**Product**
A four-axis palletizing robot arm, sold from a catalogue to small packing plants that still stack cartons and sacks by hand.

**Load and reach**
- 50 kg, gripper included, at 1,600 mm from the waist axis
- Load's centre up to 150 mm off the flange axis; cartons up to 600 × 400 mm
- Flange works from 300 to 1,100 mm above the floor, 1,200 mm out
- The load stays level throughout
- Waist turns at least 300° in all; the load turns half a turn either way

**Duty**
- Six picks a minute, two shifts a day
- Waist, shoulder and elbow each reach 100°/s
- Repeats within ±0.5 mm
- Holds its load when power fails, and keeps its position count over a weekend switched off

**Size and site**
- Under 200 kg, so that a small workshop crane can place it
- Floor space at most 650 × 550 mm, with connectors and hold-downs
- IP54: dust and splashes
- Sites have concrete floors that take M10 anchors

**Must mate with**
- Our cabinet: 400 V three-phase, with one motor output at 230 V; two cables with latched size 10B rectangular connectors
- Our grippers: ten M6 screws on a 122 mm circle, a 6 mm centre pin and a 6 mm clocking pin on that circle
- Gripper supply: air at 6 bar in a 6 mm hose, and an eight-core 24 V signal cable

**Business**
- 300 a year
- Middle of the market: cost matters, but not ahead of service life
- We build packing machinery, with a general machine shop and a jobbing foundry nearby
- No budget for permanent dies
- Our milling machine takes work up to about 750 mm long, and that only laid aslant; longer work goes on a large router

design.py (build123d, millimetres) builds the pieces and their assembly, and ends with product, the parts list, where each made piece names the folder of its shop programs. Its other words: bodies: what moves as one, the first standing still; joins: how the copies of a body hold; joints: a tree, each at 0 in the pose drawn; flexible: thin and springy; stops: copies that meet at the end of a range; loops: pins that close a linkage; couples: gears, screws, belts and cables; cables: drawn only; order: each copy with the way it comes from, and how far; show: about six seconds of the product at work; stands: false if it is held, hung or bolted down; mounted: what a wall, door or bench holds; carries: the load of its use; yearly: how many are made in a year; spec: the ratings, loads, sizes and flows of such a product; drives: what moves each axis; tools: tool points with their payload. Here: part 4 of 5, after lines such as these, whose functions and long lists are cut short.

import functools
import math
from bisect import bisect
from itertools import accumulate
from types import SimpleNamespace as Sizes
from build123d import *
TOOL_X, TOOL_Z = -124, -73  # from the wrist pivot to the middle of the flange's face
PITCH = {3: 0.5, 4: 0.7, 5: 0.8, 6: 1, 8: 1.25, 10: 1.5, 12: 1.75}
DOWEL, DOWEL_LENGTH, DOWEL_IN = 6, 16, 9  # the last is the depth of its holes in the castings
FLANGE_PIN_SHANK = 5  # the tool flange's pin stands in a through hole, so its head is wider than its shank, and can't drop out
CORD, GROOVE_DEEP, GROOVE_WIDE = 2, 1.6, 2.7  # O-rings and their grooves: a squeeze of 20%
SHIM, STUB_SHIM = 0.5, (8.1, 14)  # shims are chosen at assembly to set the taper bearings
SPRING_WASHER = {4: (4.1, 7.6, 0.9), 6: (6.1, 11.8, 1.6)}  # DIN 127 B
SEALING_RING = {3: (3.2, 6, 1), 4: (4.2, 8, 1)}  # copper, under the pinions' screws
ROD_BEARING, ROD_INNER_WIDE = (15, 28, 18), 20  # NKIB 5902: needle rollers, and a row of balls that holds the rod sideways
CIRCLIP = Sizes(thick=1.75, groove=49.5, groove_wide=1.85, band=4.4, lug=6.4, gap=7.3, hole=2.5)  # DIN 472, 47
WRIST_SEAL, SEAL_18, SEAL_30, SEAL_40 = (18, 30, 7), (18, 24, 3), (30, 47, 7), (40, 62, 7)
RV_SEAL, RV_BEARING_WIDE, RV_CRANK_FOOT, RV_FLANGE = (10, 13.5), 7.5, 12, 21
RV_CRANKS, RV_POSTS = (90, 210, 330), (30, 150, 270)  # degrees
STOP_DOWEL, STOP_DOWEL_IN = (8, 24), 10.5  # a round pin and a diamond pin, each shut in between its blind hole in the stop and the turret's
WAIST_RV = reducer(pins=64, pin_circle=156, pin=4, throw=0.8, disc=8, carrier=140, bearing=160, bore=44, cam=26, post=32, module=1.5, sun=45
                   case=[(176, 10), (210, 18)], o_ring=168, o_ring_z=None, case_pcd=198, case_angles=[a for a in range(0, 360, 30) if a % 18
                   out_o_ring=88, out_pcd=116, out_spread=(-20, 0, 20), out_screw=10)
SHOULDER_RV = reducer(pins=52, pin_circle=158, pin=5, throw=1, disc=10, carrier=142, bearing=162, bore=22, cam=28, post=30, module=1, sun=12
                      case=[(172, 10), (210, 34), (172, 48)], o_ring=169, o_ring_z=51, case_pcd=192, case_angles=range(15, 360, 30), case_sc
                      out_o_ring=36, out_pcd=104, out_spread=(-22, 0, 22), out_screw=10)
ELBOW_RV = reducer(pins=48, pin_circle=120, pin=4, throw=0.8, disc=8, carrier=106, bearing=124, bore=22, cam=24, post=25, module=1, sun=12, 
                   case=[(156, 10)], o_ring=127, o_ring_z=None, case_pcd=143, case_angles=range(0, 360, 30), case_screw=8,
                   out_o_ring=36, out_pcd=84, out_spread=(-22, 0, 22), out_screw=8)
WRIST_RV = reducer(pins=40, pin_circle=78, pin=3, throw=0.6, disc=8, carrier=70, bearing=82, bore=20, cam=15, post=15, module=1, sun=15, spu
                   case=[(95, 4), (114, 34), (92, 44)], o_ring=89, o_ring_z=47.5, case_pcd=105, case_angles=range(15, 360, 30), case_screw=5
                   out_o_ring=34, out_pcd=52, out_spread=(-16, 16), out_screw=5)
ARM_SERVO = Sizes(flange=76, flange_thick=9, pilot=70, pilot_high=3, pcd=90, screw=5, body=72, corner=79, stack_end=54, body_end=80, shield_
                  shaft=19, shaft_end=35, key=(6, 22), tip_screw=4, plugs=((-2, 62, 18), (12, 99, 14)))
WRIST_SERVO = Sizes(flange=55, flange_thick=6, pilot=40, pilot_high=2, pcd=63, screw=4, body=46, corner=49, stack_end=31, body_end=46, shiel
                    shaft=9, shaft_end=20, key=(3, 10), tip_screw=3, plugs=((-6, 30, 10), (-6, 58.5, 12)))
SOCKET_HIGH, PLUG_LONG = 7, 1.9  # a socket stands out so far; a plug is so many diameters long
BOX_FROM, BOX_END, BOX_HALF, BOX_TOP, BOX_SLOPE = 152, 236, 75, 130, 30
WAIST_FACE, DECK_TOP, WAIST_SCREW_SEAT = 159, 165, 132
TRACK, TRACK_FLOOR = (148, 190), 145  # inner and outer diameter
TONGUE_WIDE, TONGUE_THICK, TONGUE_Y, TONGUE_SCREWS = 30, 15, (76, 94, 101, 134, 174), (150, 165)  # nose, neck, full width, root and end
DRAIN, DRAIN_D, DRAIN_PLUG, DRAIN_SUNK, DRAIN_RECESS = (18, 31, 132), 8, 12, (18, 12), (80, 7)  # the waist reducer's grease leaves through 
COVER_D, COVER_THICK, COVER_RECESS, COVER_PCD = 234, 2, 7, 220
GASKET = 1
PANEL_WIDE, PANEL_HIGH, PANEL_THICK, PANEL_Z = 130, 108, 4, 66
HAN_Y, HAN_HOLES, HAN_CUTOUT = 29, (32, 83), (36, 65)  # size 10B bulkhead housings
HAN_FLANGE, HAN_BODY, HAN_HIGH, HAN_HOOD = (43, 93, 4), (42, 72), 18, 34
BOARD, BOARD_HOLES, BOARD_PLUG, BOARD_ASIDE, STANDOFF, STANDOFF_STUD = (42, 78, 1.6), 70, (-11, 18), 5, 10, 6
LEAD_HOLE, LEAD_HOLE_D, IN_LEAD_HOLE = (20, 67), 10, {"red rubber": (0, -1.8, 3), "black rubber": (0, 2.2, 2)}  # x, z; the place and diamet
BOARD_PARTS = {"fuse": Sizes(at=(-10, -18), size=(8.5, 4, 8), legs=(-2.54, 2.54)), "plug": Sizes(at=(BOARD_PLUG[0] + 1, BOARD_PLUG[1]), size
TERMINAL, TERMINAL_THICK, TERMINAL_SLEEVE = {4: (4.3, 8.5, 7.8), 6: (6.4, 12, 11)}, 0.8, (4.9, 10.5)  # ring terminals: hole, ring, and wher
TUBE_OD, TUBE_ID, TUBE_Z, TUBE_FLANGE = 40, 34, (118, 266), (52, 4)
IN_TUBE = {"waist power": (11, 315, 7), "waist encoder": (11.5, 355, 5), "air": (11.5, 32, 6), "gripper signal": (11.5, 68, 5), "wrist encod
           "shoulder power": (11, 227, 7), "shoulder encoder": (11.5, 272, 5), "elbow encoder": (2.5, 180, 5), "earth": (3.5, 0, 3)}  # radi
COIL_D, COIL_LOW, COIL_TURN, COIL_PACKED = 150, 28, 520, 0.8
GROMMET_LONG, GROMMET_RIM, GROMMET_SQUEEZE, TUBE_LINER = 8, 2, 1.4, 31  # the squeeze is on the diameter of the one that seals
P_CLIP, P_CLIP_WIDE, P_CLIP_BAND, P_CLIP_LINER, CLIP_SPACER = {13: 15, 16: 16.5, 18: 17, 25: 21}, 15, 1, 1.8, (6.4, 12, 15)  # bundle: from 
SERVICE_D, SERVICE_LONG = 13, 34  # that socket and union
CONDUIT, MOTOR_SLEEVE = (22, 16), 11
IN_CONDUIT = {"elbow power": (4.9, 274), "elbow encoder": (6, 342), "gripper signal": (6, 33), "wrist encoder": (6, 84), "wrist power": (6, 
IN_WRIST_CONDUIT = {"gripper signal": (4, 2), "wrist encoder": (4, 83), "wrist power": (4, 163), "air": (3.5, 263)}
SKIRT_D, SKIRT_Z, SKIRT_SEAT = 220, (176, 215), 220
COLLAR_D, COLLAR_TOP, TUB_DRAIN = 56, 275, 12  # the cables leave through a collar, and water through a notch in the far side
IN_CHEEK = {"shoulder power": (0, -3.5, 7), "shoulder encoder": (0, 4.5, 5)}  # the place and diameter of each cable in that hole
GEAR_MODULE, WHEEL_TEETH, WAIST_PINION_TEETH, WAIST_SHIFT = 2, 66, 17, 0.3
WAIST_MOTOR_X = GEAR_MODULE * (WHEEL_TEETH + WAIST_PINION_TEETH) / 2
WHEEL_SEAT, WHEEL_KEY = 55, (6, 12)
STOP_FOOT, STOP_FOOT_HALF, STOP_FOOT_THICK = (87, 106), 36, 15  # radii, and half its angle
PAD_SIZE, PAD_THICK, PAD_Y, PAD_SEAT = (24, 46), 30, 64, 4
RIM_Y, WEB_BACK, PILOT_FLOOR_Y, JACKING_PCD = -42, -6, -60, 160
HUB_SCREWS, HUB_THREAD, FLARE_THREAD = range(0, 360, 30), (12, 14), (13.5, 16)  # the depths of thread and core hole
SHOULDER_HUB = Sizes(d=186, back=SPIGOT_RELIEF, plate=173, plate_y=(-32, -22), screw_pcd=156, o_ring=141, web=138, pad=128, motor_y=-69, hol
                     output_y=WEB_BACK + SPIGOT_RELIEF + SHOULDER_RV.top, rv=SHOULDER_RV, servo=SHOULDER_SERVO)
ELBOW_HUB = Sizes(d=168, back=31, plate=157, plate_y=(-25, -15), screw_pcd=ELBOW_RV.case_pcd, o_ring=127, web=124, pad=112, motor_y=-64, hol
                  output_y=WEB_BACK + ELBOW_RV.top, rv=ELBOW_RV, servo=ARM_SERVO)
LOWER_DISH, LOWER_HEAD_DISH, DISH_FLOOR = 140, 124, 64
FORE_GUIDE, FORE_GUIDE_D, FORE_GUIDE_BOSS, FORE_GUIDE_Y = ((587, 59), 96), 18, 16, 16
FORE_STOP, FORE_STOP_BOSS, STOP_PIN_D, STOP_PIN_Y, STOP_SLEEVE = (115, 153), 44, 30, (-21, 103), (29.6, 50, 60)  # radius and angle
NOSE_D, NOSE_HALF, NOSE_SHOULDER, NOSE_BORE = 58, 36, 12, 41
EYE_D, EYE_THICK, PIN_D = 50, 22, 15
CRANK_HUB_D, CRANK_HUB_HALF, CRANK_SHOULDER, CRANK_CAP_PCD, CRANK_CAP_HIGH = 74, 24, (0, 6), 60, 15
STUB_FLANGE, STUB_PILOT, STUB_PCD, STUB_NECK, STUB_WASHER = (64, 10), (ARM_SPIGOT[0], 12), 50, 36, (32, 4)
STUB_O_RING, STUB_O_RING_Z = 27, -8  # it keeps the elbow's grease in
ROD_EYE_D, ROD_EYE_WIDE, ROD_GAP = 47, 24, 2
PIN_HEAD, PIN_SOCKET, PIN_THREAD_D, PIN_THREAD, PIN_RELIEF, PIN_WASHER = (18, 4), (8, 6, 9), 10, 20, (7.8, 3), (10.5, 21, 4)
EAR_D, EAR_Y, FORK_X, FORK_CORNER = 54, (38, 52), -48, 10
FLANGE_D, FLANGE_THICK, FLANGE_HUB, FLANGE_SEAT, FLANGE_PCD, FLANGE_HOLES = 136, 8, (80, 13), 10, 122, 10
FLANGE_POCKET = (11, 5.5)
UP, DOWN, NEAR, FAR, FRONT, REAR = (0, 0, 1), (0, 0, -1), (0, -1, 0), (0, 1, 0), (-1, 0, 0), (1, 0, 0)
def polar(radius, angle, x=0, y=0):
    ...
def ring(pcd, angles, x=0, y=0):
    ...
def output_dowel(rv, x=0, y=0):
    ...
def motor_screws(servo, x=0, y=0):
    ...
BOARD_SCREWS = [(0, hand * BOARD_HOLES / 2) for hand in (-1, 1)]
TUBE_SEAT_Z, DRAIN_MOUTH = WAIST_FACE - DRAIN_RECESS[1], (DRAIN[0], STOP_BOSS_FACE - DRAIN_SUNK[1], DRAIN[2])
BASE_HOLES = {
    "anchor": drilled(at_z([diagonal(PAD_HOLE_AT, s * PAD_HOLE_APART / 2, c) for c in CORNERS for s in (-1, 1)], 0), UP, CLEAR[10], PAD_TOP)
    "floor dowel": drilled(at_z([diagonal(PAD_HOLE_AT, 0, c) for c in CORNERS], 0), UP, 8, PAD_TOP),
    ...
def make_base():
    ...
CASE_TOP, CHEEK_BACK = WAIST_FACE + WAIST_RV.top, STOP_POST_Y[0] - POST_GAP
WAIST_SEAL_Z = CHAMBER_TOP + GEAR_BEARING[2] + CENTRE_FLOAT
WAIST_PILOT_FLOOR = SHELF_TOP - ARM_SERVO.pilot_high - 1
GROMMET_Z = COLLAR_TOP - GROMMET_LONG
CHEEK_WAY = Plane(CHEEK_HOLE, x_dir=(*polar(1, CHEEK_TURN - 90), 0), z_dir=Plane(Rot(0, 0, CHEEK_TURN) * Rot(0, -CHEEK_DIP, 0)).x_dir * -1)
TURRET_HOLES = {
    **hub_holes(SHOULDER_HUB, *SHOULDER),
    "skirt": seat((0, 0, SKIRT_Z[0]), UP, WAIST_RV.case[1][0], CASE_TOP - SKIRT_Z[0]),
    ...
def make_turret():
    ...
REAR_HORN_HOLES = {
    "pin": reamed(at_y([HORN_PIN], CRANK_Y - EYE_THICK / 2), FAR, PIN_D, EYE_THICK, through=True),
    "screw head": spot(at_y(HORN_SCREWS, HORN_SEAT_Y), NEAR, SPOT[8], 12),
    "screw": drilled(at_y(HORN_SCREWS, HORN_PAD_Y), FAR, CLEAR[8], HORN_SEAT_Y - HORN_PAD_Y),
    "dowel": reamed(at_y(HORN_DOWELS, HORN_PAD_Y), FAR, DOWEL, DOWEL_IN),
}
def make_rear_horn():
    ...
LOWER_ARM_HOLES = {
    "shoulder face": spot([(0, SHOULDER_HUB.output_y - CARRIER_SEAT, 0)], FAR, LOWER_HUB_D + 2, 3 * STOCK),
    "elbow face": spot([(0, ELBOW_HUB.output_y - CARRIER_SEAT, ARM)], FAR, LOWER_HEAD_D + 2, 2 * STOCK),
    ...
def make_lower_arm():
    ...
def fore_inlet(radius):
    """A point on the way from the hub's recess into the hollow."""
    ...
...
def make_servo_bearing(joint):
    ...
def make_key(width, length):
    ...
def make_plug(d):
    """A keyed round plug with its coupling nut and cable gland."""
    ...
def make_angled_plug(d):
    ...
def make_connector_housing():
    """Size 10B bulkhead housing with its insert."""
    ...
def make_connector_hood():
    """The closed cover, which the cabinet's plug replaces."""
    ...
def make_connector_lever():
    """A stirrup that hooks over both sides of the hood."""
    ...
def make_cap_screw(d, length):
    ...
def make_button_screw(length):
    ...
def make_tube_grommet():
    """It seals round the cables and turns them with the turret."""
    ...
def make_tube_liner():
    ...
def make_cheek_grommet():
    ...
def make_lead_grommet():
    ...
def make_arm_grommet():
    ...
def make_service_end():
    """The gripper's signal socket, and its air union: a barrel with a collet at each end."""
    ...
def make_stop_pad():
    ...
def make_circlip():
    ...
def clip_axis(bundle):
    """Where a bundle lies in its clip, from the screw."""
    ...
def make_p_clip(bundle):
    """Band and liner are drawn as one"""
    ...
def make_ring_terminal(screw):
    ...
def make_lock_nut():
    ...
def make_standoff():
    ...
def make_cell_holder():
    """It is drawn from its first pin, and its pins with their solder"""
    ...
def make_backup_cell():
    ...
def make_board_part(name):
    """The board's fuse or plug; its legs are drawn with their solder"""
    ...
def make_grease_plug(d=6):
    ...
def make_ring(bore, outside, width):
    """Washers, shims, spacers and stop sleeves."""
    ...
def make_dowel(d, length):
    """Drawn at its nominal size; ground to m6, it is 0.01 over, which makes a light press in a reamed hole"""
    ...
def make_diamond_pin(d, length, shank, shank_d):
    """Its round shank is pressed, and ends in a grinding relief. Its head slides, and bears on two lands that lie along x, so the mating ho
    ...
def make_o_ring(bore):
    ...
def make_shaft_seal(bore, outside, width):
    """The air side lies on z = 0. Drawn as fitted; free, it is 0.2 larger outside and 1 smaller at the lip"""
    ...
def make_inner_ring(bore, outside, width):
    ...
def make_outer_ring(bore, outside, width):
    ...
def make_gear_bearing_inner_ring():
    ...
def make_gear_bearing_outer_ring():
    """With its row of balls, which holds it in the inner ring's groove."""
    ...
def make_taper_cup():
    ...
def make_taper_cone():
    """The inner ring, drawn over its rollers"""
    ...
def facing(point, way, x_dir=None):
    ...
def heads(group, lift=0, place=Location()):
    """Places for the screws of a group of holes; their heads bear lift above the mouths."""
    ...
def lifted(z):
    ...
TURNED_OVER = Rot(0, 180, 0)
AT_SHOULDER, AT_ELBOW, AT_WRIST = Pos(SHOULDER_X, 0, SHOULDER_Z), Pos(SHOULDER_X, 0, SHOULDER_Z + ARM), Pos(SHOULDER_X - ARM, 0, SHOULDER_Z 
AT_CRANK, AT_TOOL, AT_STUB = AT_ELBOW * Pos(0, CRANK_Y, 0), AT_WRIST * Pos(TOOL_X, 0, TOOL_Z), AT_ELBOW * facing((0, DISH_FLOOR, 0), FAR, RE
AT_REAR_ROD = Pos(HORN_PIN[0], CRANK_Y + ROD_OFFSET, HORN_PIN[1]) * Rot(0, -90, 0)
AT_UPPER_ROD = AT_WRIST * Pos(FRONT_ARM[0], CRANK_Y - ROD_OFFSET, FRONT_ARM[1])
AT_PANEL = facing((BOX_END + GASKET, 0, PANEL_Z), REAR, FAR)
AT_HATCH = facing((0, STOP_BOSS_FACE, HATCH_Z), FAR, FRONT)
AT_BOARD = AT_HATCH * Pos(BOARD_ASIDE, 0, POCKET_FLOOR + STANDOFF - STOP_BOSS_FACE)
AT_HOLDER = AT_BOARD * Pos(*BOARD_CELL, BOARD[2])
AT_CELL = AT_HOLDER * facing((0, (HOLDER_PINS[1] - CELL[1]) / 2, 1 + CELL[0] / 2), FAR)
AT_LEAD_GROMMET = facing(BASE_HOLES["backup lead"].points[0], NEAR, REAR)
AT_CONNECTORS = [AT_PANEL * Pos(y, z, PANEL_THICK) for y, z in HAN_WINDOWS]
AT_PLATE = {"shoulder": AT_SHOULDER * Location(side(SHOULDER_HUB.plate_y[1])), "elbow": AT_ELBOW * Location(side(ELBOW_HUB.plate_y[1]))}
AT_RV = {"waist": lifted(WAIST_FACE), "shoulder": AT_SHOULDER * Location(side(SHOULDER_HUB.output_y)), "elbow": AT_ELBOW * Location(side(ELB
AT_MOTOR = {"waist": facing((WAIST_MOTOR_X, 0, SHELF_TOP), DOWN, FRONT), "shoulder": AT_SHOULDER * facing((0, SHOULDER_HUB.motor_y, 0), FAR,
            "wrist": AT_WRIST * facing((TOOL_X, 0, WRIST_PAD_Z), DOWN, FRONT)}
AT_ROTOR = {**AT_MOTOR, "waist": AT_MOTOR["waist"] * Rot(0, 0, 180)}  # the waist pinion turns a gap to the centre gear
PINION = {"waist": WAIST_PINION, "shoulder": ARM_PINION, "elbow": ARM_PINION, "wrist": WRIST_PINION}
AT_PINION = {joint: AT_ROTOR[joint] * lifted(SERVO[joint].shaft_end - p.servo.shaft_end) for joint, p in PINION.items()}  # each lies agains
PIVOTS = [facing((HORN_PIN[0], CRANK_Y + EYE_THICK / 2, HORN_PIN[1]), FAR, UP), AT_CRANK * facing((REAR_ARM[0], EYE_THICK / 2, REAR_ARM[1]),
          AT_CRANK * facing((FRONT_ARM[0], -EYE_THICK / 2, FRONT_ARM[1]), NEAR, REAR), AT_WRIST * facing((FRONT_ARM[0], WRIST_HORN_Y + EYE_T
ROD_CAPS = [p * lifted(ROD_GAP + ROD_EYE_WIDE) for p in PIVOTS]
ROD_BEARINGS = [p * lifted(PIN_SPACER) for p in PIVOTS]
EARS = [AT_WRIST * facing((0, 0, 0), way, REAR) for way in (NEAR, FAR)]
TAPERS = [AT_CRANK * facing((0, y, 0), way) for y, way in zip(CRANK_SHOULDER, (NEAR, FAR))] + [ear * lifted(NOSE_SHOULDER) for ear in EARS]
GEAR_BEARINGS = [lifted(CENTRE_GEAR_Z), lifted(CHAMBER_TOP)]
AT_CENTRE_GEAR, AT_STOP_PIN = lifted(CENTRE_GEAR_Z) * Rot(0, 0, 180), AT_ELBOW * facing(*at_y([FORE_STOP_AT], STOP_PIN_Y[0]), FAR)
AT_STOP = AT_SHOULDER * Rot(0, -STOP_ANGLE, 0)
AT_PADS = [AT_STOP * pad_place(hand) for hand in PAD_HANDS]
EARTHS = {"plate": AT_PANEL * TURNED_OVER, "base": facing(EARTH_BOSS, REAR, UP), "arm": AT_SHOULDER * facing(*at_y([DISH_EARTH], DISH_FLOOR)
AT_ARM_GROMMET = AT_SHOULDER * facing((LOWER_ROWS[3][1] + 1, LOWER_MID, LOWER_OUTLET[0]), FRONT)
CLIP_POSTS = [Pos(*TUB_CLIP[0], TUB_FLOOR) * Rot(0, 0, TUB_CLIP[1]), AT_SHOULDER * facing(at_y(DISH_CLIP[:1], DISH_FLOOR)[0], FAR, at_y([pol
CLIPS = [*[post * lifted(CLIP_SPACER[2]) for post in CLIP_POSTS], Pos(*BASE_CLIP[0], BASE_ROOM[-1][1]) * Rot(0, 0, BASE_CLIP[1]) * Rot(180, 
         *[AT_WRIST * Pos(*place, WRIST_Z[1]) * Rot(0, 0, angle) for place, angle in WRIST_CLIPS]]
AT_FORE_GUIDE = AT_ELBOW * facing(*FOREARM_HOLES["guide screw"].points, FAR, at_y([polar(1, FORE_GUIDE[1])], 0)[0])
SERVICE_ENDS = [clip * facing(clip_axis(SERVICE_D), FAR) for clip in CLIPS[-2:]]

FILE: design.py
GREASE_PORTS = [*heads(TURRET_HOLES["grease plug"]), *heads(motor_plate_holes(SHOULDER_HUB)["grease plug"], 0, AT_PLATE["shoulder"]), *heads(LOWER_ARM_HOLES["grease plug"], 0, AT_SHOULDER),
                *heads(motor_plate_holes(ELBOW_HUB)["grease plug"], 0, AT_PLATE["elbow"]), *heads(WRIST_HOLES["grease plug"], 0, AT_WRIST), *[cap * lifted(ROD_CAP_TOP) for cap in ROD_CAPS],
                *heads(FLANGE_HOLE_GROUPS["drain plug"], 0, AT_TOOL)]
CARRIER_PINS = [AT_RV[joint] * Pos(*output_dowel(rv)[0], -DOWEL_IN) for joint, rv in RV.items()]  # a spigot centres each carrier, so its pin only clocks it, and is relieved along the radius
STOP_PINS = [AT_STOP * facing(p, NEAR, REAR) * lifted(-STOP_DOWEL_IN) for p in SHOULDER_STOP_HOLES["dowel"].points]  # of each pair, the second is relieved toward the first
HORN_PINS = [facing(p, FAR, UP) * lifted(-DOWEL_IN) for p in TURRET_HOLES["horn dowel"].points]


def cranks(joint):
    return [AT_RV[joint] * Pos(x, y, 0) for x, y in ring(2 * crank_radius(RV[joint]), RV_CRANKS)]


def discs(joint):
    rv = RV[joint]
    return [AT_RV[joint] * Pos(rv.throw, 0, rv.discs[0]), AT_RV[joint] * Pos(-rv.throw, 0, rv.discs[1] + rv.disc) * TURNED_OVER]


def servo_bearings(joint):
    inside = servo_inside(SERVO[joint])
    return [AT_MOTOR[joint] * lifted(z) for z in (inside.front, -SERVO[joint].body_end - inside.bearing[2])]


def key_place(joint):
    return AT_ROTOR[joint] * Pos(key_floor(SERVO[joint]), 0, key_middle(SERVO[joint]))


def plug_place(joint, k):
    return AT_MOTOR[joint] * Location(socket_place(SERVO[joint], k))


def pinion_end(joint):
    return AT_PINION[joint] * lifted(PINION[joint].teeth_z[1])


def motor_heads(joint):
    return [AT_MOTOR[joint] * facing((x, y, -SERVO[joint].flange_thick), DOWN) for x, y in motor_screws(SERVO[joint])]


def carrier_heads(joint, grip):
    return heads(carrier_holes(RV[joint])[0], grip, AT_RV[joint])


def case_heads(joint, grip):
    return heads(case_holes(RV[joint])[0], grip, AT_RV[joint])


def under_stop(screw):
    """Whether one of the shoulder reducer's screws holds the stop."""
    return any((screw.position - head.position).length < 2 * STOP_FOOT_THICK for head in heads(SHOULDER_STOP_HOLES["screw"], 0, AT_STOP))


if __name__ == "__main__":
    assembly = Compound(children=[
        Location() * make_base(),  # Base-1
        lifted(COVER_RECESS - GASKET) * make_cover_gasket(),  # Cover gasket-1
        lifted(COVER_RECESS - GASKET - COVER_THICK) * make_base_cover(),  # Base cover-1
        *[p * make_button_screw(10) for p in heads(BASE_HOLES["cover screw"], GASKET + COVER_THICK)],  # Cover screw
        AT_PANEL * lifted(-GASKET) * make_connector_gasket(),  # Connector gasket-1
        AT_PANEL * make_connector_plate(),  # Connector plate-1
        *[p * make_button_screw(12) for p in heads(BASE_HOLES["panel screw"], GASKET + PANEL_THICK)],  # Plate screw
        *[p * make_connector_housing() for p in AT_CONNECTORS],  # Connector housing
        *[p * lifted(HAN_HIGH) * make_connector_hood() for p in AT_CONNECTORS],  # Connector hood
        *[p * lifted(HAN_HIGH) * Rot(0, 0, a) * make_connector_lever() for p in AT_CONNECTORS for a in (0, 180)],  # Connector lever
        *[p * make_cap_screw(4, 8) for p in heads(PANEL_HOLES["connector screw"], HAN_FLANGE[2], AT_PANEL)],  # Connector screw
        EARTHS["plate"] * make_ring_terminal(4),  # Plate earth terminal-1
        EARTHS["plate"] * lifted(TERMINAL_THICK) * make_ring(*SPRING_WASHER[4]),  # Plate earth washer-1
        EARTHS["plate"] * lifted(TERMINAL_THICK + SPRING_WASHER[4][2]) * make_cap_screw(4, 6),  # Plate earth screw-1
        *[EARTHS[name] * make_ring_terminal(6) for name in ("base", "arm")],  # Base earth terminal
        *[EARTHS[name] * lifted(TERMINAL_THICK) * make_ring(*SPRING_WASHER[6]) for name in ("base", "arm")],  # Base earth washer
        *[EARTHS[name] * lifted(TERMINAL_THICK + SPRING_WASHER[6][2]) * make_cap_screw(6, 10) for name in ("base", "arm")],  # Base earth screw
        AT_LEAD_GROMMET * make_lead_grommet(),  # Lead grommet-1
        *[AT_BOARD * Pos(x, y, -STANDOFF) * make_standoff() for x, y in BOARD_SCREWS],  # Standoff
        AT_BOARD * make_backup_board(),  # Backup board-1
        AT_HOLDER * make_cell_holder(),  # Cell holder-1
        AT_CELL * make_backup_cell(),  # Backup cell-1
        AT_BOARD * Pos(*BOARD_PARTS["fuse"].at, BOARD[2]) * make_board_part("fuse"),  # Backup fuse-1
        AT_BOARD * Pos(*BOARD_PARTS["plug"].at, BOARD[2]) * make_board_part("plug"),  # Board plug-1
        *[AT_BOARD * Pos(x, y, BOARD[2]) * make_cap_screw(3, 6) for x, y in BOARD_SCREWS],  # Board screw
        AT_HATCH * make_hatch_gasket(),  # Hatch gasket-1
        AT_HATCH * lifted(GASKET) * make_battery_hatch(),  # Battery hatch-1
        *[p * make_button_screw(12) for p in heads(BASE_HOLES["hatch screw"], GASKET + PANEL_THICK)],  # Hatch screw
        lifted(TUBE_SEAT_Z) * make_cable_tube(),  # Cable tube-1
        lifted(TUBE_Z[0]) * make_tube_liner(),  # Tube liner-1
        facing((0, 0, COLLAR_TOP), DOWN, REAR) * make_tube_grommet(),  # Tube grommet-1
        AT_ARM_GROMMET * make_arm_grommet(),  # Arm grommet-1
        Location(CHEEK_WAY) * make_cheek_grommet(),  # Cheek grommet-1
        *[p * make_ring(*CLIP_SPACER) for p in CLIP_POSTS],  # Clip spacer
        *[p * make_p_clip(18) for p in CLIPS[:2]],  # Harness clip
        *[p * lifted(2 * P_CLIP_BAND) * make_cap_screw(6, 25) for p in CLIPS[:2]],  # Harness clip screw
        CLIPS[2] * make_p_clip(25),  # Base clip-1
        CLIPS[2] * lifted(2 * P_CLIP_BAND) * make_cap_screw(6, 12),  # Base clip screw-1
        CLIPS[3] * make_p_clip(CONDUIT[1]),  # Sleeve clip-1
        *[p * make_p_clip(SERVICE_D) for p in CLIPS[4:]],  # Wrist clip
        AT_FORE_GUIDE * make_p_clip(FORE_GUIDE_D),  # Sleeve guide-1
        AT_FORE_GUIDE * lifted(2 * P_CLIP_BAND) * make_cap_screw(6, 12),  # Guide screw-1
        *[p * lifted(2 * P_CLIP_BAND) * make_cap_screw(6, 12) for p in CLIPS[3:]],  # Wrist clip screw
        SERVICE_ENDS[0] * make_service_end(),  # Gripper socket-1
        SERVICE_ENDS[1] * make_service_end(),  # Air union-1
        Location() * make_stop_ring(),  # Stop ring-1
        lifted(TRACK_FLOOR) * make_stop_tongue(),  # Stop tongue-1
        *[p * make_cap_screw(8, 30) for p in heads(BASE_HOLES["tongue screw"], TONGUE_THICK)],  # Tongue screw
        heads(BASE_HOLES["drain"])[0] * make_grease_plug(DRAIN_PLUG),  # Drain plug-1
        AT_CENTRE_GEAR * make_centre_gear(),  # Centre gear-1
        AT_CENTRE_GEAR * make_centre_wheel(),  # Centre wheel-1
        AT_CENTRE_GEAR * Pos(WHEEL_KEY_FLOOR, 0, WHEEL_KEY_Z) * make_key(*WHEEL_KEY),  # Wheel key-1
        *[p * make_gear_bearing_inner_ring() for p in GEAR_BEARINGS],  # Gear bearing inner ring
        *[p * make_gear_bearing_outer_ring() for p in GEAR_BEARINGS],  # Gear bearing outer ring
        Location() * make_turret(),  # Turret-1
        *[facing(p, DOWN) * make_shaft_seal(*SEAL_40) for p in ((0, 0, WAIST_SEAL_Z + SEAL_40[2] + 1), (WAIST_MOTOR_X, 0, WAIST_PILOT_FLOOR - 1))],  # Turret seal
        Location() * make_rear_horn(),  # Rear horn-1
        *[p * make_cap_screw(8, 40) for p in heads(REAR_HORN_HOLES["screw head"])],  # Horn screw
        AT_PLATE["shoulder"] * make_shoulder_motor_plate(),  # Shoulder motor plate-1
        AT_PLATE["elbow"] * make_elbow_motor_plate(),  # Elbow motor plate-1
        AT_PLATE["shoulder"] * lifted(GROOVE_DEEP - CORD / 2) * make_o_ring(SHOULDER_HUB.o_ring),  # Shoulder plate O-ring-1
        AT_PLATE["elbow"] * lifted(GROOVE_DEEP - CORD / 2) * make_o_ring(ELBOW_HUB.o_ring),  # Elbow plate O-ring-1
        *[p * facing((0, PILOT_FLOOR_Y + 1, 0), FAR) * make_shaft_seal(*SEAL_30) for p in (AT_SHOULDER, AT_ELBOW)],  # Pinion seal
        AT_SHOULDER * make_lower_arm(),  # Lower arm-1
        AT_ELBOW * make_forearm(),  # Forearm-1
        AT_STOP * make_shoulder_stop(),  # Shoulder stop-1
        STOP_PINS[0] * make_dowel(*STOP_DOWEL),  # Stop dowel-1
        STOP_PINS[1] * make_diamond_pin(*STOP_DOWEL, STOP_DOWEL_IN, STOP_DOWEL[0]),  # Stop diamond pin-1
        *[p * make_cap_screw(10, 40) for p in heads(case_holes(SHOULDER_RV)[0], STOP_FOOT_THICK, AT_RV["shoulder"]) if under_stop(p)],  # Stop screw
        AT_PADS[0] * make_stop_pad(),  # Front stop pad-1
        AT_PADS[1] * make_stop_pad(),  # Rear stop pad-1

        *[p * lifted(PAD_SEAT) * make_cap_screw(6, 12) for p in AT_PADS],  # Pad screw
        AT_STOP_PIN * make_stop_pin(),  # Stop pin-1
        AT_STOP_PIN * lifted(STOP_PIN_LONG - STOP_SLEEVE[2] - 1) * make_ring(*STOP_SLEEVE),  # Stop sleeve-1
        AT_STUB * make_stub_shaft(),  # Stub shaft-1
        AT_STUB * lifted(STUB_O_RING_Z) * make_o_ring(STUB_O_RING),  # Stub O-ring-1
        *[p * make_cap_screw(6, 20) for p in heads(LOWER_ARM_HOLES["stub screw"], STUB_FLANGE[1], AT_SHOULDER)],  # Stub screw
        AT_STUB * lifted(STUB_END) * make_ring(*STUB_SHIM, SHIM),  # Stub shim-1
        AT_STUB * lifted(STUB_BEARINGS[1]) * make_stub_washer(),  # Stub washer-1
        AT_STUB * lifted(STUB_BEARINGS[1] + STUB_WASHER[1]) * make_cap_screw(8, 16),  # Stub end screw-1
        AT_CRANK * make_crank(),  # Crank-1
        AT_CRANK * facing((0, CRANK_HUB_HALF, 0), FAR, REAR) * make_crank_cap(),  # Crank cap-1
        *[p * make_cap_screw(5, 12) for p in heads(CRANK_HOLES["cap screw"], 4, AT_CRANK)],  # Crank cap screw
        *[p * make_taper_cup() for p in TAPERS],  # Taper bearing cup
        *[p * make_taper_cone() for p in TAPERS],  # Taper bearing cone
        *[p * make_shaft_seal(*SEAL_30) for p in [AT_CRANK * facing((0, 0.5 - CRANK_HUB_HALF, 0), FAR), *[ear * lifted(NOSE_HALF - 0.5) * TURNED_OVER for ear in EARS]]],  # Pivot seal
        AT_REAR_ROD * make_rear_rod(),  # Rear rod-1
        AT_UPPER_ROD * make_upper_rod(),  # Upper rod-1
        *[p * make_rod_pin() for p in PIVOTS],  # Rod pin
        *[p * make_rod_spacer() for p in PIVOTS],  # Rod spacer
        *[p * lifted(ROD_GAP) * make_shaft_seal(*SEAL_18) for p in PIVOTS],  # Rod seal
        *[p * make_inner_ring(*ROD_BEARING[:2], ROD_INNER_WIDE) for p in ROD_BEARINGS],  # Rod bearing inner ring
        *[p * make_outer_ring(*ROD_BEARING) for p in ROD_BEARINGS],  # Rod bearing outer ring
        *[p * lifted(-EYE_THICK - PIN_WASHER[2]) * make_ring(*PIN_WASHER) for p in PIVOTS],  # Pin washer
        *[p * lifted(-EYE_THICK - PIN_WASHER[2]) * TURNED_OVER * make_lock_nut() for p in PIVOTS],  # Pin nut
        *[p * make_rod_cap() for p in ROD_CAPS],  # Rod cap
        *[p * make_cap_screw(4, 16) for cap in ROD_CAPS for p in heads(ROD_CAP_HOLES["screw"], 0, cap)],  # Rod cap screw
        AT_WRIST * make_wrist_housing(),  # Wrist housing-1
        *[ear * lifted(NOSE_SHOULDER - CIRCLIP.thick) * make_circlip() for ear in EARS],  # Circlip
        *[ear * lifted(EAR_Y[1]) * make_wrist_shim() for ear in EARS],  # Wrist shim
        *[ear * lifted(WRIST_CAP_Y) * make_wrist_cap() for ear in EARS],  # Wrist cap
        *[p * make_cap_screw(4, 16) for ear in EARS for p in heads(WRIST_CAP_HOLES["screw"], 0, ear * lifted(WRIST_CAP_Y))],  # Wrist cap screw
        AT_WRIST * facing((TOOL_X, 0, WRIST_PILOT_FLOOR - 2), DOWN) * make_shaft_seal(*WRIST_SEAL),  # Wrist pinion seal-1
        AT_TOOL * make_tool_flange(),  # Tool flange-1
        *[p * make_diamond_pin(DOWEL, DOWEL_LENGTH, DOWEL_IN, DOWEL) for p in [*CARRIER_PINS[:3], HORN_PINS[1]]],  # Diamond pin
        CARRIER_PINS[3] * make_diamond_pin(DOWEL, DOWEL_LENGTH, DOWEL_IN, FLANGE_PIN_SHANK),  # Flange diamond pin-1
        HORN_PINS[0] * make_dowel(DOWEL, DOWEL_LENGTH),  # Dowel-1
        *[p * make_grease_plug() for p in GREASE_PORTS],  # Grease plug
        *[p * make_cap_screw(10, 40) for p in carrier_heads("waist", WAIST_FACE - WAIST_SCREW_SEAT)],  # Waist carrier screw
        *[p * make_cap_screw(8, 55) for p in case_heads("waist", SKIRT_SEAT - CASE_TOP)],  # Waist case screw
        *[p * make_cap_screw(10, 30) for p in carrier_heads("shoulder", DISH_FLOOR - SHOULDER_HUB.output_y)],  # Shoulder carrier screw
        *[p * make_cap_screw(8, 35) for p in carrier_heads("elbow", DISH_FLOOR - ELBOW_HUB.output_y)],  # Elbow carrier screw
        *[p * make_cap_screw(10, 25) for p in case_heads("shoulder", 0) if not under_stop(p)],  # Shoulder case screw
        *[p * make_cap_screw(8, 20) for p in heads(motor_plate_holes(SHOULDER_HUB)["hub screw"], 0, AT_PLATE["shoulder"])],  # Shoulder plate screw
        *[p * make_cap_screw(8, 35) for p in heads(motor_plate_holes(ELBOW_HUB)["hub screw"], 0, AT_PLATE["elbow"])],  # Hub screw
        *[p * make_cap_screw(5, 16) for p in carrier_heads("wrist", FLANGE_SEAT - FLANGE_POCKET[1])],  # Flange screw
        *[p * make_cap_screw(5, 20) for p in case_heads("wrist", 0)],  # Wrist case screw
        AT_PINION["waist"] * make_waist_pinion(),  # Waist pinion-1
        *[AT_PINION[j] * make_arm_pinion() for j in AT_PLATE],  # Arm pinion
        AT_PINION["wrist"] * make_wrist_pinion(),  # Wrist pinion-1
        *[pinion_end(j) * make_ring(*SEALING_RING[4]) for j in ("waist", "shoulder", "elbow")],  # Pinion sealing ring
        pinion_end("wrist") * make_ring(*SEALING_RING[3]),  # Wrist sealing ring-1
        pinion_end("waist") * lifted(SEALING_RING[4][2]) * make_cap_screw(4, 35),  # Waist pinion screw-1
        *[pinion_end(j) * lifted(SEALING_RING[4][2]) * make_cap_screw(4, 35) for j in AT_PLATE],  # Arm pinion screw
        pinion_end("wrist") * lifted(SEALING_RING[3][2]) * make_cap_screw(3, 25),  # Wrist pinion screw-1
        *[key_place(j) * make_key(*ARM_SERVO.key) for j in ("waist", "shoulder", "elbow")],  # Motor key
        key_place("wrist") * make_key(*WRIST_SERVO.key),  # Wrist motor key-1
        *[p * make_cap_screw(5, 20) for j in ("waist", "elbow") for p in motor_heads(j)],  # Motor screw
        *[p * make_cap_screw(6, 20) for p in motor_heads("shoulder")],  # Shoulder motor screw
        *[p * make_cap_screw(4, 12) for p in motor_heads("wrist")],  # Wrist motor screw
        plug_place("waist", 0) * make_angled_plug(ARM_SERVO.plugs[0][2]),  # Angled power plug-1
        plug_place("waist", 1) * make_angled_plug(ARM_SERVO.plugs[1][2]),  # Angled encoder plug-1
        *[plug_place(j, 0) * make_plug(ARM_SERVO.plugs[0][2]) for j in AT_PLATE],  # Power plug
        *[plug_place(j, 1) * make_plug(ARM_SERVO.plugs[1][2]) for j in AT_PLATE],  # Encoder plug
        plug_place("wrist", 0) * make_plug(WRIST_SERVO.plugs[0][2]),  # Wrist plug-1
        plug_place("wrist", 1) * make_plug(WRIST_SERVO.plugs[1][2]),  # Wrist encoder plug-1
        AT_RV["waist"] * make_reducer_case("waist"),  # Waist reducer case-1
        AT_RV["waist"] * make_reducer_carrier("waist"),  # Waist reducer carrier-1
        AT_RV["waist"] * make_reducer_hold_flange("waist"),  # Waist reducer hold flange-1
        *[AT_RV["waist"] * lifted(z) * make_reducer_bearing("waist") for z in WAIST_RV.bearings],  # Waist main bearing
        AT_RV["waist"] * lifted(RV_SEAL[0]) * make_shaft_seal(*reducer_seal_size("waist")),  # Waist reducer seal-1
        *[p * make_reducer_crankshaft("waist") for p in cranks("waist")],  # Waist crankshaft
        *[p * make_reducer_disc("waist") for p in discs("waist")],  # Waist cycloid disc
        AT_RV["waist"] * lifted(WAIST_RV.top - GROOVE_DEEP + CORD / 2) * make_o_ring(WAIST_RV.o_ring),  # Waist case O-ring-1
        AT_RV["waist"] * lifted(GROOVE_DEEP - CORD / 2) * make_o_ring(WAIST_RV.out_o_ring),  # Waist carrier O-ring-1
        AT_RV["shoulder"] * make_reducer_case("shoulder"),  # Shoulder reducer case-1
        AT_RV["shoulder"] * make_reducer_carrier("shoulder"),  # Shoulder reducer carrier-1
        AT_RV["shoulder"] * make_reducer_hold_flange("shoulder"),  # Shoulder reducer hold flange-1
        *[AT_RV["shoulder"] * lifted(z) * make_reducer_bearing("shoulder") for z in SHOULDER_RV.bearings],  # Shoulder main bearing
        AT_RV["shoulder"] * lifted(RV_SEAL[0]) * make_shaft_seal(*reducer_seal_size("shoulder")),  # Shoulder reducer seal-1
        *[p * make_reducer_crankshaft("shoulder") for p in cranks("shoulder")],  # Shoulder crankshaft
        *[p * make_reducer_disc("shoulder") for p in discs("shoulder")],  # Shoulder cycloid disc
        AT_RV["shoulder"] * lifted(SHOULDER_RV.o_ring_z) * make_o_ring(SHOULDER_RV.o_ring),  # Shoulder case O-ring-1
        AT_RV["shoulder"] * lifted(GROOVE_DEEP - CORD / 2) * make_o_ring(SHOULDER_RV.out_o_ring),  # Shoulder carrier O-ring-1
        AT_RV["elbow"] * make_reducer_case("elbow"),  # Elbow reducer case-1
        AT_RV["elbow"] * make_reducer_carrier("elbow"),  # Elbow reducer carrier-1
        AT_RV["elbow"] * make_reducer_hold_flange("elbow"),  # Elbow reducer hold flange-1
        *[AT_RV["elbow"] * lifted(z) * make_reducer_bearing("elbow") for z in ELBOW_RV.bearings],  # Elbow main bearing
        AT_RV["elbow"] * lifted(RV_SEAL[0]) * make_shaft_seal(*reducer_seal_size("elbow")),  # Elbow reducer seal-1
        *[p * make_reducer_crankshaft("elbow") for p in cranks("elbow")],  # Elbow crankshaft
        *[p * make_reducer_disc("elbow") for p in discs("elbow")],  # Elbow cycloid disc
        AT_RV["elbow"] * lifted(ELBOW_RV.top - GROOVE_DEEP + CORD / 2) * make_o_ring(ELBOW_RV.o_ring),  # Elbow case O-ring-1
        AT_RV["elbow"] * lifted(GROOVE_DEEP - CORD / 2) * make_o_ring(ELBOW_RV.out_o_ring),  # Elbow carrier O-ring-1
        AT_RV["wrist"] * make_reducer_case("wrist"),  # Wrist reducer case-1
        AT_RV["wrist"] * make_reducer_carrier("wrist"),  # Wrist reducer carrier-1
        AT_RV["wrist"] * make_reducer_hold_flange("wrist"),  # Wrist reducer hold flange-1
        *[AT_RV["wrist"] * lifted(z) * make_reducer_bearing("wrist") for z in WRIST_RV.bearings],  # Wrist main bearing
        AT_RV["wrist"] * lifted(RV_SEAL[0]) * make_shaft_seal(*reducer_seal_size("wrist")),  # Wrist reducer seal-1
        *[p * make_reducer_crankshaft("wrist") for p in cranks("wrist")],  # Wrist crankshaft
        *[p * make_reducer_disc("wrist") for p in discs("wrist")],  # Wrist cycloid disc
        AT_RV["wrist"] * lifted(WRIST_RV.o_ring_z) * make_o_ring(WRIST_RV.o_ring),  # Wrist case O-ring-1
        AT_RV["wrist"] * lifted(GROOVE_DEEP - CORD / 2) * make_o_ring(WRIST_RV.out_o_ring),  # Wrist carrier O-ring-1
        AT_MOTOR["waist"] * make_servo_housing("waist"),  # Waist motor housing-1
        AT_MOTOR["waist"] * make_servo_shield("waist"),  # Waist motor shield-1
        AT_MOTOR["waist"] * make_servo_cap("waist"),  # Waist encoder cap-1
        *[AT_MOTOR["waist"] * Pos(p) * make_servo_cap_screw() for p in cap_ears(SERVO["waist"])],  # Waist encoder cap screw
        AT_MOTOR["waist"] * make_servo_stator("waist"),  # Waist stator-1
        AT_MOTOR["waist"] * make_servo_brake("waist"),  # Waist brake-1
        AT_MOTOR["waist"] * make_servo_encoder("waist"),  # Waist encoder-1
        AT_ROTOR["waist"] * make_servo_rotor("waist"),  # Waist rotor-1
        *[p * make_servo_bearing("waist") for p in servo_bearings("waist")],  # Waist motor bearing
        AT_MOTOR["shoulder"] * make_servo_housing("shoulder"),  # Shoulder motor housing-1
        AT_MOTOR["shoulder"] * make_servo_shield("shoulder"),  # Shoulder motor shield-1
        AT_MOTOR["shoulder"] * make_servo_cap("shoulder"),  # Shoulder encoder cap-1
        *[AT_MOTOR["shoulder"] * Pos(p) * make_servo_cap_screw() for p in cap_ears(SERVO["shoulder"])],  # Shoulder encoder cap screw
        AT_MOTOR["shoulder"] * make_servo_stator("shoulder"),  # Shoulder stator-1
        AT_MOTOR["shoulder"] * make_servo_brake("shoulder"),  # Shoulder brake-1
        AT_MOTOR["shoulder"] * make_servo_encoder("shoulder"),  # Shoulder encoder-1
        AT_ROTOR["shoulder"] * make_servo_rotor("shoulder"),  # Shoulder rotor-1
        *[p * make_servo_bearing("shoulder") for p in servo_bearings("shoulder")],  # Shoulder motor bearing
        AT_MOTOR["elbow"] * make_servo_housing("elbow"),  # Elbow motor housing-1
        AT_MOTOR["elbow"] * make_servo_shield("elbow"),  # Elbow motor shield-1
        AT_MOTOR["elbow"] * make_servo_cap("elbow"),  # Elbow encoder cap-1
        *[AT_MOTOR["elbow"] * Pos(p) * make_servo_cap_screw() for p in cap_ears(SERVO["elbow"])],  # Elbow encoder cap screw
        AT_MOTOR["elbow"] * make_servo_stator("elbow"),  # Elbow stator-1
        AT_MOTOR["elbow"] * make_servo_brake("elbow"),  # Elbow brake-1
        AT_MOTOR["elbow"] * make_servo_encoder("elbow"),  # Elbow encoder-1
        AT_ROTOR["elbow"] * make_servo_rotor("elbow"),  # Elbow rotor-1
        *[p * make_servo_bearing("elbow") for p in servo_bearings("elbow")],  # Elbow motor bearing
        AT_MOTOR["wrist"] * make_servo_housing("wrist"),  # Wrist motor housing-1
        AT_MOTOR["wrist"] * make_servo_shield("wrist"),  # Wrist motor shield-1
        AT_MOTOR["wrist"] * make_servo_cap("wrist"),  # Wrist encoder cap-1
        *[AT_MOTOR["wrist"] * Pos(p) * make_servo_cap_screw() for p in cap_ears(SERVO["wrist"])],  # Wrist encoder cap screw
        AT_MOTOR["wrist"] * make_servo_stator("wrist"),  # Wrist stator-1
        AT_MOTOR["wrist"] * make_servo_brake("wrist"),  # Wrist brake-1
        AT_MOTOR["wrist"] * make_servo_encoder("wrist"),  # Wrist encoder-1
        AT_ROTOR["wrist"] * make_servo_rotor("wrist"),  # Wrist rotor-1
        *[p * make_servo_bearing("wrist") for p in servo_bearings("wrist")],  # Wrist motor bearing
    ])


# ======== The product

WHITE, GREY, BLACK, DARK = "#e9ebec paint", "#55636f paint", "#141414 paint", "blackened steel"
JOINTS = ("waist", "shoulder", "elbow", "wrist")
EFFICIENCY = 0.85
MOTOR_RATING = {"waist": (0.75, 2.39), "shoulder": (1.5, 4.77), "elbow": (0.75, 2.39), "wrist": (0.15, 0.48)}  # kW and N m at 3000 rpm; three times the torque at peak
MOTOR_VOLTS = {"waist": 400, "shoulder": 400, "elbow": 400, "wrist": 230}
TOP_RPM = {"waist": 3400, "shoulder": 4850, "elbow": 4600, "wrist": 6000}  # in the fastest move
# With 50 kg at full reach and full speed the waist holds 520 J. Its brake alone, 765 N m at the joint, stops that in 39 degrees and 0.6 s
BRAKE = {"waist": 5, "shoulder": 8, "elbow": 3.2, "wrist": 0.6}  # N m at the motor
# A drive's "rated" is the lesser of what its motor gives through the gearing and what its reducer bears for its full life
REDUCER_RATING = {"waist": (490, 1200, 2500), "shoulder": (1000, 2500, 2700), "elbow": (412, 1030, 1660), "wrist": (60, 150, 300)}  # N m: for life, in starts and stops, tilting
RATIO = {joint: reduction(rv) for joint, rv in RV.items()} | {"waist": reduction(WAIST_RV) * WHEEL_TEETH / WAIST_PINION_TEETH}
HOUSED_IN = {"waist": "turret", "shoulder": "turret", "elbow": "forearm", "wrist": "wrist"}  # the body that carries motor and case
CARRIED_BY = {"waist": "base", "shoulder": "lower arm", "elbow": "lower arm", "wrist": "flange"}  # the body that carries the carrier
AXIS_NAME = {"waist": "waist", "shoulder": "shoulder", "elbow": "elbow", "wrist": "flange"}
AXIS = {"waist": UP, "shoulder": NEAR, "elbow": FAR, "wrist": UP}
CARRIER_TURNS = {"waist": -1, "shoulder": 1, "elbow": -1, "wrist": 1}  # against its case, for a positive move
INPUT_SIDE = {"waist": UP, "shoulder": NEAR, "elbow": NEAR, "wrist": UP}
HARD, LIGHT = "bearing steel 100Cr6", "aluminium A380"
REDUCER_PARTS = [("reducer case", HARD, "#35322e paint"), ("reducer carrier", HARD, "ground steel"), ("reducer hold flange", HARD, "ground steel"), ("main bearing", HARD, "chrome"),
                 ("reducer seal", "rubber NBR", "black rubber"), ("crankshaft", HARD, DARK), ("cycloid disc", HARD, "ground steel")]
REDUCER_GRAMS = {"waist": (4150, 2360, 820, 240, 23, 190, 735), "shoulder": (2270, 2695, 1030, 240, 23, 365, 1050), "elbow": (2250, 1455, 550, 165, 16, 205, 420), "wrist": (930, 605, 240, 70, 7, 70, 175)}
SERVO_PARTS = [("motor housing", LIGHT, BLACK), ("motor shield", LIGHT, BLACK), ("encoder cap", LIGHT, BLACK), ("stator", "electrical steel M270-35A", "copper"), ("rotor", "steel C45", "ground steel"),
               ("brake", "steel C45", "zinc steel"), ("encoder", "PBT-GF30", "green plastic"), ("motor bearing", HARD, "chrome"), ("encoder cap screw", "stainless steel 304", "zinc steel")]
SERVO_GRAMS = {"waist": (450, 80, 60, 590, 610, 425, 12, 30, 0.5), "shoulder": (755, 125, 60, 1085, 1030, 720, 14, 30, 0.5), "elbow": (435, 80, 52, 590, 600, 340, 12, 30, 0.5), "wrist": (130, 23, 25, 100, 100, 70, 4, 4, 0.5)}


def copies(name, first, last=None):
    return [f"{name}-{k}" for k in range(first, (last or first) + 1)]


def point(place, x=0, y=0, z=0):
    return [round(v, 3) for v in (place * Pos(x, y, z)).position]


def against(way):
    return tuple(-v for v in way)


def female(*groups):
    return [{"male": False, "d": h.d, "pitch": PITCH[h.d], "from": list(p), "to": list(Vector(p) + Vector(h.way) * h.depth)} for h in groups if h.kind == "tapped" for p in h.points]


def thread(male, d, pitch, start, end):
    return {"male": male, "d": d, "pitch": pitch, "from": start, "to": end}


def made(name, material, finish, *groups, **more):
    return {name: {"folder": name.lower().replace(" ", "_"), "material": material, "finish": finish, "threads": female(*groups), **more}}


def cap_screws(size, *names):
    return {name: {"bought": f"ISO4762 {size}", "finish": DARK} for name in names}


def seal(size, grams):
    return {"bought": "rotary shaft seal {} x {} x {}, type A, nbr".format(*size), "material": "rubber NBR", "finish": "black rubber", "grams": grams}


def o_ring(bore):
    return {"bought": f"ORING {bore}x{CORD}", "material": "rubber NBR"}


def plug(bought, d, grams, finish="nickel"):
    return {"bought": bought, "material": "zinc", "finish": finish, "grams": grams, "threads": [thread(False, d - 2, 1, [0, 0, 0], [0, 0, 5])]}


def drive_pieces(joint):
    J, rv, s = joint.capitalize(), RV[joint], SERVO[joint]
    gearing = "two-stage cycloidal reducer {} mm, {:.4g} to 1, rated {} N m, {} N m in starts and stops, tilting moment {} N m".format(max(c[0] for c in rv.case), reduction(rv), *REDUCER_RATING[joint])
    servo = "AC servo motor {} V {} kW, {} N m, 3000 rpm and 6000 at most, shaft {} x {}, with thermal protector, 24 V brake of {} N m and 17-bit absolute encoder".format(
        MOTOR_VOLTS[joint], *MOTOR_RATING[joint], s.shaft, s.shaft_end, BRAKE[joint])
    sockets = [[thread(True, s.plugs[k][2] - 2, 1, point(Location(socket_place(s, k))), point(Location(socket_place(s, k)), z=5))] for k in (0, 1)]
    threads = {"reducer case": female(*case_holes(rv)), "reducer carrier": female(*carrier_holes(rv)), "motor housing": sockets[0], "encoder cap": sockets[1], "rotor": female(rotor_hole(s))}
    units = ((gearing, REDUCER_PARTS, REDUCER_GRAMS[joint]), (servo, SERVO_PARTS, SERVO_GRAMS[joint]))
    painted = {"reducer case": WHITE} if joint == "shoulder" else {}  # its flange is painted with the turret
    return {**{f"{J} {part}": {"bought": bought, "material": material, "finish": painted.get(part, finish), "grams": g, "threads": threads.get(part, [])} for bought, parts, grams in units for (part, material, finish), g in zip(parts, grams)},
            f"{J} case O-ring": o_ring(rv.o_ring), f"{J} carrier O-ring": o_ring(rv.out_o_ring)}


def case_parts(joint):
    J = joint.capitalize()
    return [f"{J} reducer case-1", *copies(f"{J} main bearing", 1, 2), f"{J} reducer seal-1"]


def carrier_parts(joint):
    return [f"{joint.capitalize()} reducer {part}-1" for part in ("carrier", "hold flange")]


def motor_parts(joint):
    J = joint.capitalize()
    return [*[f"{J} {part}-1" for part in ("motor housing", "motor shield", "encoder cap", "stator", "brake", "encoder")], *copies(f"{J} motor bearing", 1, 2), *copies(f"{J} encoder cap screw", 1, 4)]


ON_ROTOR = {"waist": ["Motor key-1", "Waist pinion-1", "Pinion sealing ring-1", "Waist pinion screw-1"], "shoulder": ["Motor key-2", "Arm pinion-1", "Pinion sealing ring-2", "Arm pinion screw-1"],
            "elbow": ["Motor key-3", "Arm pinion-2", "Pinion sealing ring-3", "Arm pinion screw-2"], "wrist": ["Wrist motor key-1", "Wrist pinion-1", "Wrist sealing ring-1", "Wrist pinion screw-1"]}
MOTOR_SCREWS = {"waist": copies("Motor screw", 1, 4), "shoulder": copies("Shoulder motor screw", 1, 4), "elbow": copies("Motor screw", 5, 8), "wrist": copies("Wrist motor screw", 1, 4)}
PLUGS = {"waist": ["Angled power plug-1", "Angled encoder plug-1"], "shoulder": ["Power plug-1", "Encoder plug-1"], "elbow": ["Power plug-2", "Encoder plug-2"], "wrist": ["Wrist plug-1", "Wrist encoder plug-1"]}


def housed(joint):
    return [*case_parts(joint), f"{joint.capitalize()} case O-ring-1", *motor_parts(joint), *MOTOR_SCREWS[joint], *PLUGS[joint]]


CLOCKED_BY = dict(zip(JOINTS, [*copies("Diamond pin", 1, 3), "Flange diamond pin-1"]))


def carried(joint):
    return [*carrier_parts(joint), f"{joint.capitalize()} carrier O-ring-1", CLOCKED_BY[joint]]


STOP_LOCATORS, HORN_LOCATORS = ["Stop dowel-1", "Stop diamond pin-1"], ["Dowel-1", "Diamond pin-4"]
SHOULDER_STOP = ["Shoulder stop-1", *STOP_LOCATORS, *copies("Stop screw", 1, 2), "Front stop pad-1", "Rear stop pad-1", *copies("Pad screw", 1, 2)]


def clip_parts(k):
    return [f"Clip spacer-{k}", f"Harness clip-{k}", f"Harness clip screw-{k}"]


def earth_parts(name, k=1):
    return [f"{name} earth {part}-{k}" for part in ("terminal", "washer", "screw")]


def pin_parts(k):
    return [f"Rod pin-{k}", f"Rod spacer-{k}", f"Rod bearing inner ring-{k}", f"Pin washer-{k}", f"Pin nut-{k}"]


def eye_parts(k):
    return [f"Rod seal-{k}", f"Rod bearing outer ring-{k}", f"Rod cap-{k}", *copies("Rod cap screw", 6 * k - 5, 6 * k), f"Grease plug-{10 + k}"]


def gearing_bodies(joint):
    J = joint.capitalize()
    return {f"{joint} rotor": [f"{J} rotor-1", *ON_ROTOR[joint]], **{f"{joint} crankshaft {k}": [f"{J} crankshaft-{k}"] for k in (1, 2, 3)}, **{f"{joint} disc {k}": [f"{J} cycloid disc-{k}"] for k in (1, 2)}}


def hinge(name, on, moves, at, axis, **more):
    return {"name": name, "type": "hinge", "on": on, "moves": moves, "at": at, "axis": axis, **more}


def gearing_joints(joint):
    """Each disc rides on all three crankshafts, but is hinged on the first"""
    first, rv, axis = cranks(joint)[0], RV[joint], AXIS[joint]
    return [hinge(f"{joint} rotor", HOUSED_IN[joint], f"{joint} rotor", point(AT_MOTOR[joint]), axis),
            *[hinge(f"{joint} crankshaft {k}", CARRIED_BY[joint], f"{joint} crankshaft {k}", point(p, z=RV_FLANGE), axis) for k, p in enumerate(cranks(joint), 1)],
            *[hinge(f"{joint} disc {k}", f"{joint} crankshaft 1", f"{joint} disc {k}", point(first, x, 0, z + rv.disc / 2), axis) for k, x, z in zip((1, 2), (rv.throw, -rv.throw), rv.discs)]]


def gearing_couples(joint):
    J, rv, turns, axis = joint.capitalize(), RV[joint], CARRIER_TURNS[joint], AXIS_NAME[joint]
    sun, sun_copy = ("centre gear", "Centre gear-1") if joint == "waist" else (f"{joint} rotor", ON_ROTOR[joint][1])
    return [*[{"follows": f"{joint} disc {k}", "drive": axis, "ratio": turns * rv.pins, "between": [f"{J} cycloid disc-{k}", f"{J} reducer case-1"], "unit": True} for k in (1, 2)],
            *[{"follows": f"{joint} crankshaft {k}", "drive": f"{joint} disc 1", "ratio": -1, "between": [f"{J} crankshaft-{k}", f"{J} cycloid disc-1"], "unit": True} for k in (1, 2, 3)],
            {"follows": sun, "drive": f"{joint} crankshaft 1", "ratio": -reduction(rv) / rv.pins, "between": [sun_copy, f"{J} crankshaft-1"], "planet": True}]


def drive(joint):
    geared, (life, peak, _) = MOTOR_RATING[joint][1] * RATIO[joint] * EFFICIENCY, REDUCER_RATING[joint]
    return {"joint": AXIS_NAME[joint], "by": [f"{joint.capitalize()} stator-1", f"{joint.capitalize()} rotor-1"], "rated": min(int(geared), life), "peak": min(int(3 * geared), peak),
            "speed": int(6 * TOP_RPM[joint] / RATIO[joint]), "brake": True}


def put(names, way=None, travel=60, **more):
    names = [names] if isinstance(names, str) else names
    return {"put": names, **({"from": way, "travel": travel} if way else {}), **more}


def in_turn(names, way, travel):
    return [put(name, way, travel) for name in names]


def group(name, way, travel, *steps):
    return [{"group": name, "steps": list(steps)}, put(f"@{name}", way, travel)]


def reducer_steps(joint, way, travel, *more):
    J, inward = joint.capitalize(), INPUT_SIDE[joint]
    return group(f"{joint} reducer", way, travel, put([*case_parts(joint), *carrier_parts(joint), *copies(f"{J} crankshaft", 1, 3), *copies(f"{J} cycloid disc", 1, 2)]),
                 put(f"{J} case O-ring-1", in_place="opened") if RV[joint].o_ring_z else put(f"{J} case O-ring-1", inward, 20),
                 put(f"{J} carrier O-ring-1", against(inward), 20), *more)


def motor_steps(joint):
    key, pinion_copy, sealing_ring, screw = ON_ROTOR[joint]
    out, key_side = INPUT_SIDE[joint], REAR if joint == "waist" else FRONT
    return [*group(f"{joint} motor", out, 90, put([*motor_parts(joint), f"{joint.capitalize()} rotor-1"]), put(key, key_side), put(pinion_copy, against(out), 40), put(sealing_ring, against(out), 10), put(screw, against(out), 50)),
            put(MOTOR_SCREWS[joint], out, 130), put(PLUGS[joint], DOWN if joint in AT_PLATE else NEAR, 15)]


def plate_steps(joint, k, plugs, screws):
    J = joint.capitalize()
    return [*group(f"{joint} plate", NEAR, 40, put(f"{J} motor plate-1"), put(f"{J} plate O-ring-1", FAR, 20), put([f"Pinion seal-{k}", *plugs], NEAR, 20)), put(copies(screws, 1, len(HUB_SCREWS)), NEAR)]


def rod_steps(name, pivots):
    ways = {k: NEAR if k == 3 else FAR for k in pivots}
    bench = [step for k, way in ways.items() for step in (put(f"Rod seal-{k}", against(way), 10), put([f"Rod bearing {r} ring-{k}" for r in ("inner", "outer")], way, 30), put(f"Rod spacer-{k}", against(way), 10))]
    pins = [step for k, way in ways.items() for step in (put(f"Rod pin-{k}", way, 80), put(f"Pin washer-{k}", against(way), 30), put(f"Pin nut-{k}", against(way), 30), put(f"Rod cap-{k}", way, 20),
                                                         put([*copies("Rod cap screw", 6 * k - 5, 6 * k), f"Grease plug-{10 + k}"], way, 20))]
    return [*group(name.lower(), UP if 3 in pivots else FAR, 80, put(f"{name}-1"), *bench), *pins]


def gear_bearing(k):
    return [f"Gear bearing {r} ring-{k}" for r in ("inner", "outer")]


def taper(k):
    return [f"Taper bearing cup-{k}", f"Taper bearing cone-{k}"]

def strand(way, a=0, b=0):
    """The points (body, x, y, z) of a cable that lies a and b beside a way, without twist."""
    points, through = [Vector(p[1:]) for p in way], []
    across = Vector(FAR)
    for k, p in enumerate(points):
        heading = sum(((q - r).normalized() for r, q in zip(points[max(k - 1, 0):], points[max(k - 1, 0) + 1:k + 2])), Vector()).normalized()
        across = (across - heading * across.dot(heading)).normalized()
        through.append((way[k][0], *(p + across * a + heading.cross(across) * b)))
    return through


def cable(d, way, finish="black rubber", upright=()):
    """upright: the points at which a grommet holds it so."""
    points = [Vector(p[1:]) for p in way]
    headings = [sum(((q - r).normalized() for r, q in zip(points[max(k - 1, 0):], points[max(k - 1, 0) + 1:k + 2])), Vector()).normalized() for k in range(len(way))]
    headings = [Vector(UP) if p in upright else heading for p, heading in zip(way, headings)]
    return {"d": d, "finish": finish, "through": [[p[0], [round(v, 1) for v in p[1:]], [round(v, 3) for v in heading]] for p, heading in zip(way, headings)]}


def on(body, *points):
    return [(body, *p) for p in points]


def to_plug(joint, k, lead):
    """The last, straight stretch of a motor's cable."""
    d, place = SERVO[joint].plugs[k][2], plug_place(joint, k)
    ends = [point(place, 0, 1.5 * d + run, 8 + d / 2) if joint == "waist" else point(place, z=PLUG_LONG * d + run) for run in (lead, 0)]
    return on(HOUSED_IN[joint], *ends)


INSERT_X = BOX_END + GASKET - 8


def in_clip(body, clip, bundle, *along):
    x, _, z = clip_axis(bundle)
    return on(body, *[point(clip, x, y, z) for y in along])


def coil(share):
    """A point on the loose coil in the base, from under the tube (0) to the clip (1). It stays low until it has passed the tunnel."""
    x, y, z = in_clip("base", CLIPS[2], 25, 0)[0][1:]
    radius = COIL_D / 2 * min(1, math.sin(math.pi / 2 * min(share / 0.3, 1)) + 0.1)
    return (*polar(radius, math.degrees(math.atan2(y, x)) + COIL_TURN * (1 - share)), COIL_LOW + (z - COIL_LOW) * math.sin(math.pi / 2 * max(0, (share - 0.66) / 0.32)) ** 2)


SERVICE_BOW = on("base", *[(*polar(COIL_D / 2, angle), z) for angle, z in ((175, 105), (145, 104), (112, 103), (80, 100))], (52, 54, 91), (78, 22, 75), (105, 4, 63), (134, 0, 60))
IN_BASE = [*on("base", (0, 0, TUBE_Z[0] - 4), (0, 0, TUBE_Z[0] - 30), (9, 2, 54), *[coil(k / 20) for k in range(2, 20)]), *in_clip("base", CLIPS[2], 25, 8, -8), *SERVICE_BOW]


def harness(name, y, z, onward, finish="black rubber"):
    """A cable from a connector's insert through the coil in the base, up the waist tube, and onward."""
    radius, angle, d = IN_TUBE[name]
    x_tube, y_tube = polar(radius, angle)
    in_base = [*on("base", (INSERT_X, y, z), (INSERT_X - 22, y, z)), *strand(IN_BASE, COIL_PACKED * y_tube, COIL_PACKED * x_tube)[::-1]]
    in_grommet = on("turret", *[(x_tube, y_tube, z) for z in (GROMMET_Z - 20, COLLAR_TOP)])
    return cable(d, [*in_base, *in_grommet, *onward], finish, in_grommet)


def in_cheek(name):
    x, y, _ = IN_CHEEK[name]
    return on("turret", *[point(Location(CHEEK_WAY), x, y, z) for z in (-GROMMET_RIM - 4, GROMMET_LONG + 4)])


def in_conduits(name):
    """The way of one of the arm's lines: to the end of the thick sleeve, and for the wrist's lines on through the thin one."""
    thick = strand(WRIST_WAY, *polar(*IN_CONDUIT[name]))[:len(ELBOW_WAY) - 1]
    return thick + (strand(WRIST_WAY, *polar(*IN_WRIST_CONDUIT[name]))[len(thick):] if name in IN_WRIST_CONDUIT else strand(WRIST_WAY, *polar(*IN_CONDUIT[name]))[len(thick):][:1])


def sleeve(d, way, first, last):
    """A sleeve over a way, between two of its points."""
    whole = cable(d, way)
    return {**whole, "through": whole["through"][way.index(first):way.index(last) + 1]}


def tie(d, way, place):
    """A cable tie round a way, at one of its points."""
    body, middle, heading = cable(d, way)["through"][way.index(place)]
    return cable(d, on(body, *[Vector(middle) + Vector(heading) * run for run in (-2, 2)]), "white plastic")


def backup_lead(colour, z, pin):
    """From the signal connector along the harness, with the same slack, and back to the board."""
    x, y, d = IN_LEAD_HOLE[colour]
    to_wall = on("base", (-76, 38, 86 + y), (-66, 56, 72 + y), (-40, 72, 67 + y), (-8, 77, 67 + y), (14, 83, 67 + y))
    in_pocket = on("base", *[point(AT_LEAD_GROMMET, x, y, run) for run in (44, GROMMET_LONG, -14)], *[point(AT_BOARD, BOARD_PLUG[0] + pin + a, BOARD_PLUG[1] + b, c) for a, b, c in ((-7, -9, 18), (0, 0, BOARD[2] + 6))])
    return cable(d, [*on("base", (INSERT_X, HAN_Y, z), (INSERT_X - 20, HAN_Y, z - 2), (184, 20, z - 10)), *strand(SERVICE_BOW[:0:-1], y, 14), *to_wall, *in_pocket], colour)


TRUNK = [*in_clip("turret", CLIPS[0], 18, -18, -8, 8), *on("turret", (-49, 64, 296), (-51, 88, 294), (-68, 116, 300), (-102, 134, 318)), *on("lower arm", (-136, 130, 344), (-149, 102, 369)), *in_clip("lower arm", CLIPS[1], 18, -8, 8),
         *on("lower arm", (-168, 81, 438), (-158, 67, 485), (-136, 64, 545), (-132, 64, 620), (-136, 63, 760), (-133, 62, 850), (-141, 62, 888), (-150, 63, 914), (-143, 64, 934), *[point(AT_ARM_GROMMET, z=z) for z in (GROMMET_LONG + 2, -4)])]
ELBOW_DROP = [*TRUNK[-2:], *on("lower arm", (-83, 53, 936), (-68, 16, 918)), *on("forearm", (-80, -30, 890), (-116, -64, 872))]
ELBOW_LOOP = on("forearm", (-158, -90, 878), (-198, -102, 908), (-226, -100, 960), (-234, -96, 1010), (-233, -82, 1048), (-233, -58, 1069), (-236, -39, 1074), *[point(AT_ELBOW, *fore_inlet(r)) for r in (86, 102, 120)])
FORE_RUN = on("forearm", (-306, -6, 1093), (-320, 0, 1117), (-346, 0, 1127), (-390, 0, 1125), (-460, 0, 1122), (-560, 0, 1126), (-630, 0, 1124))
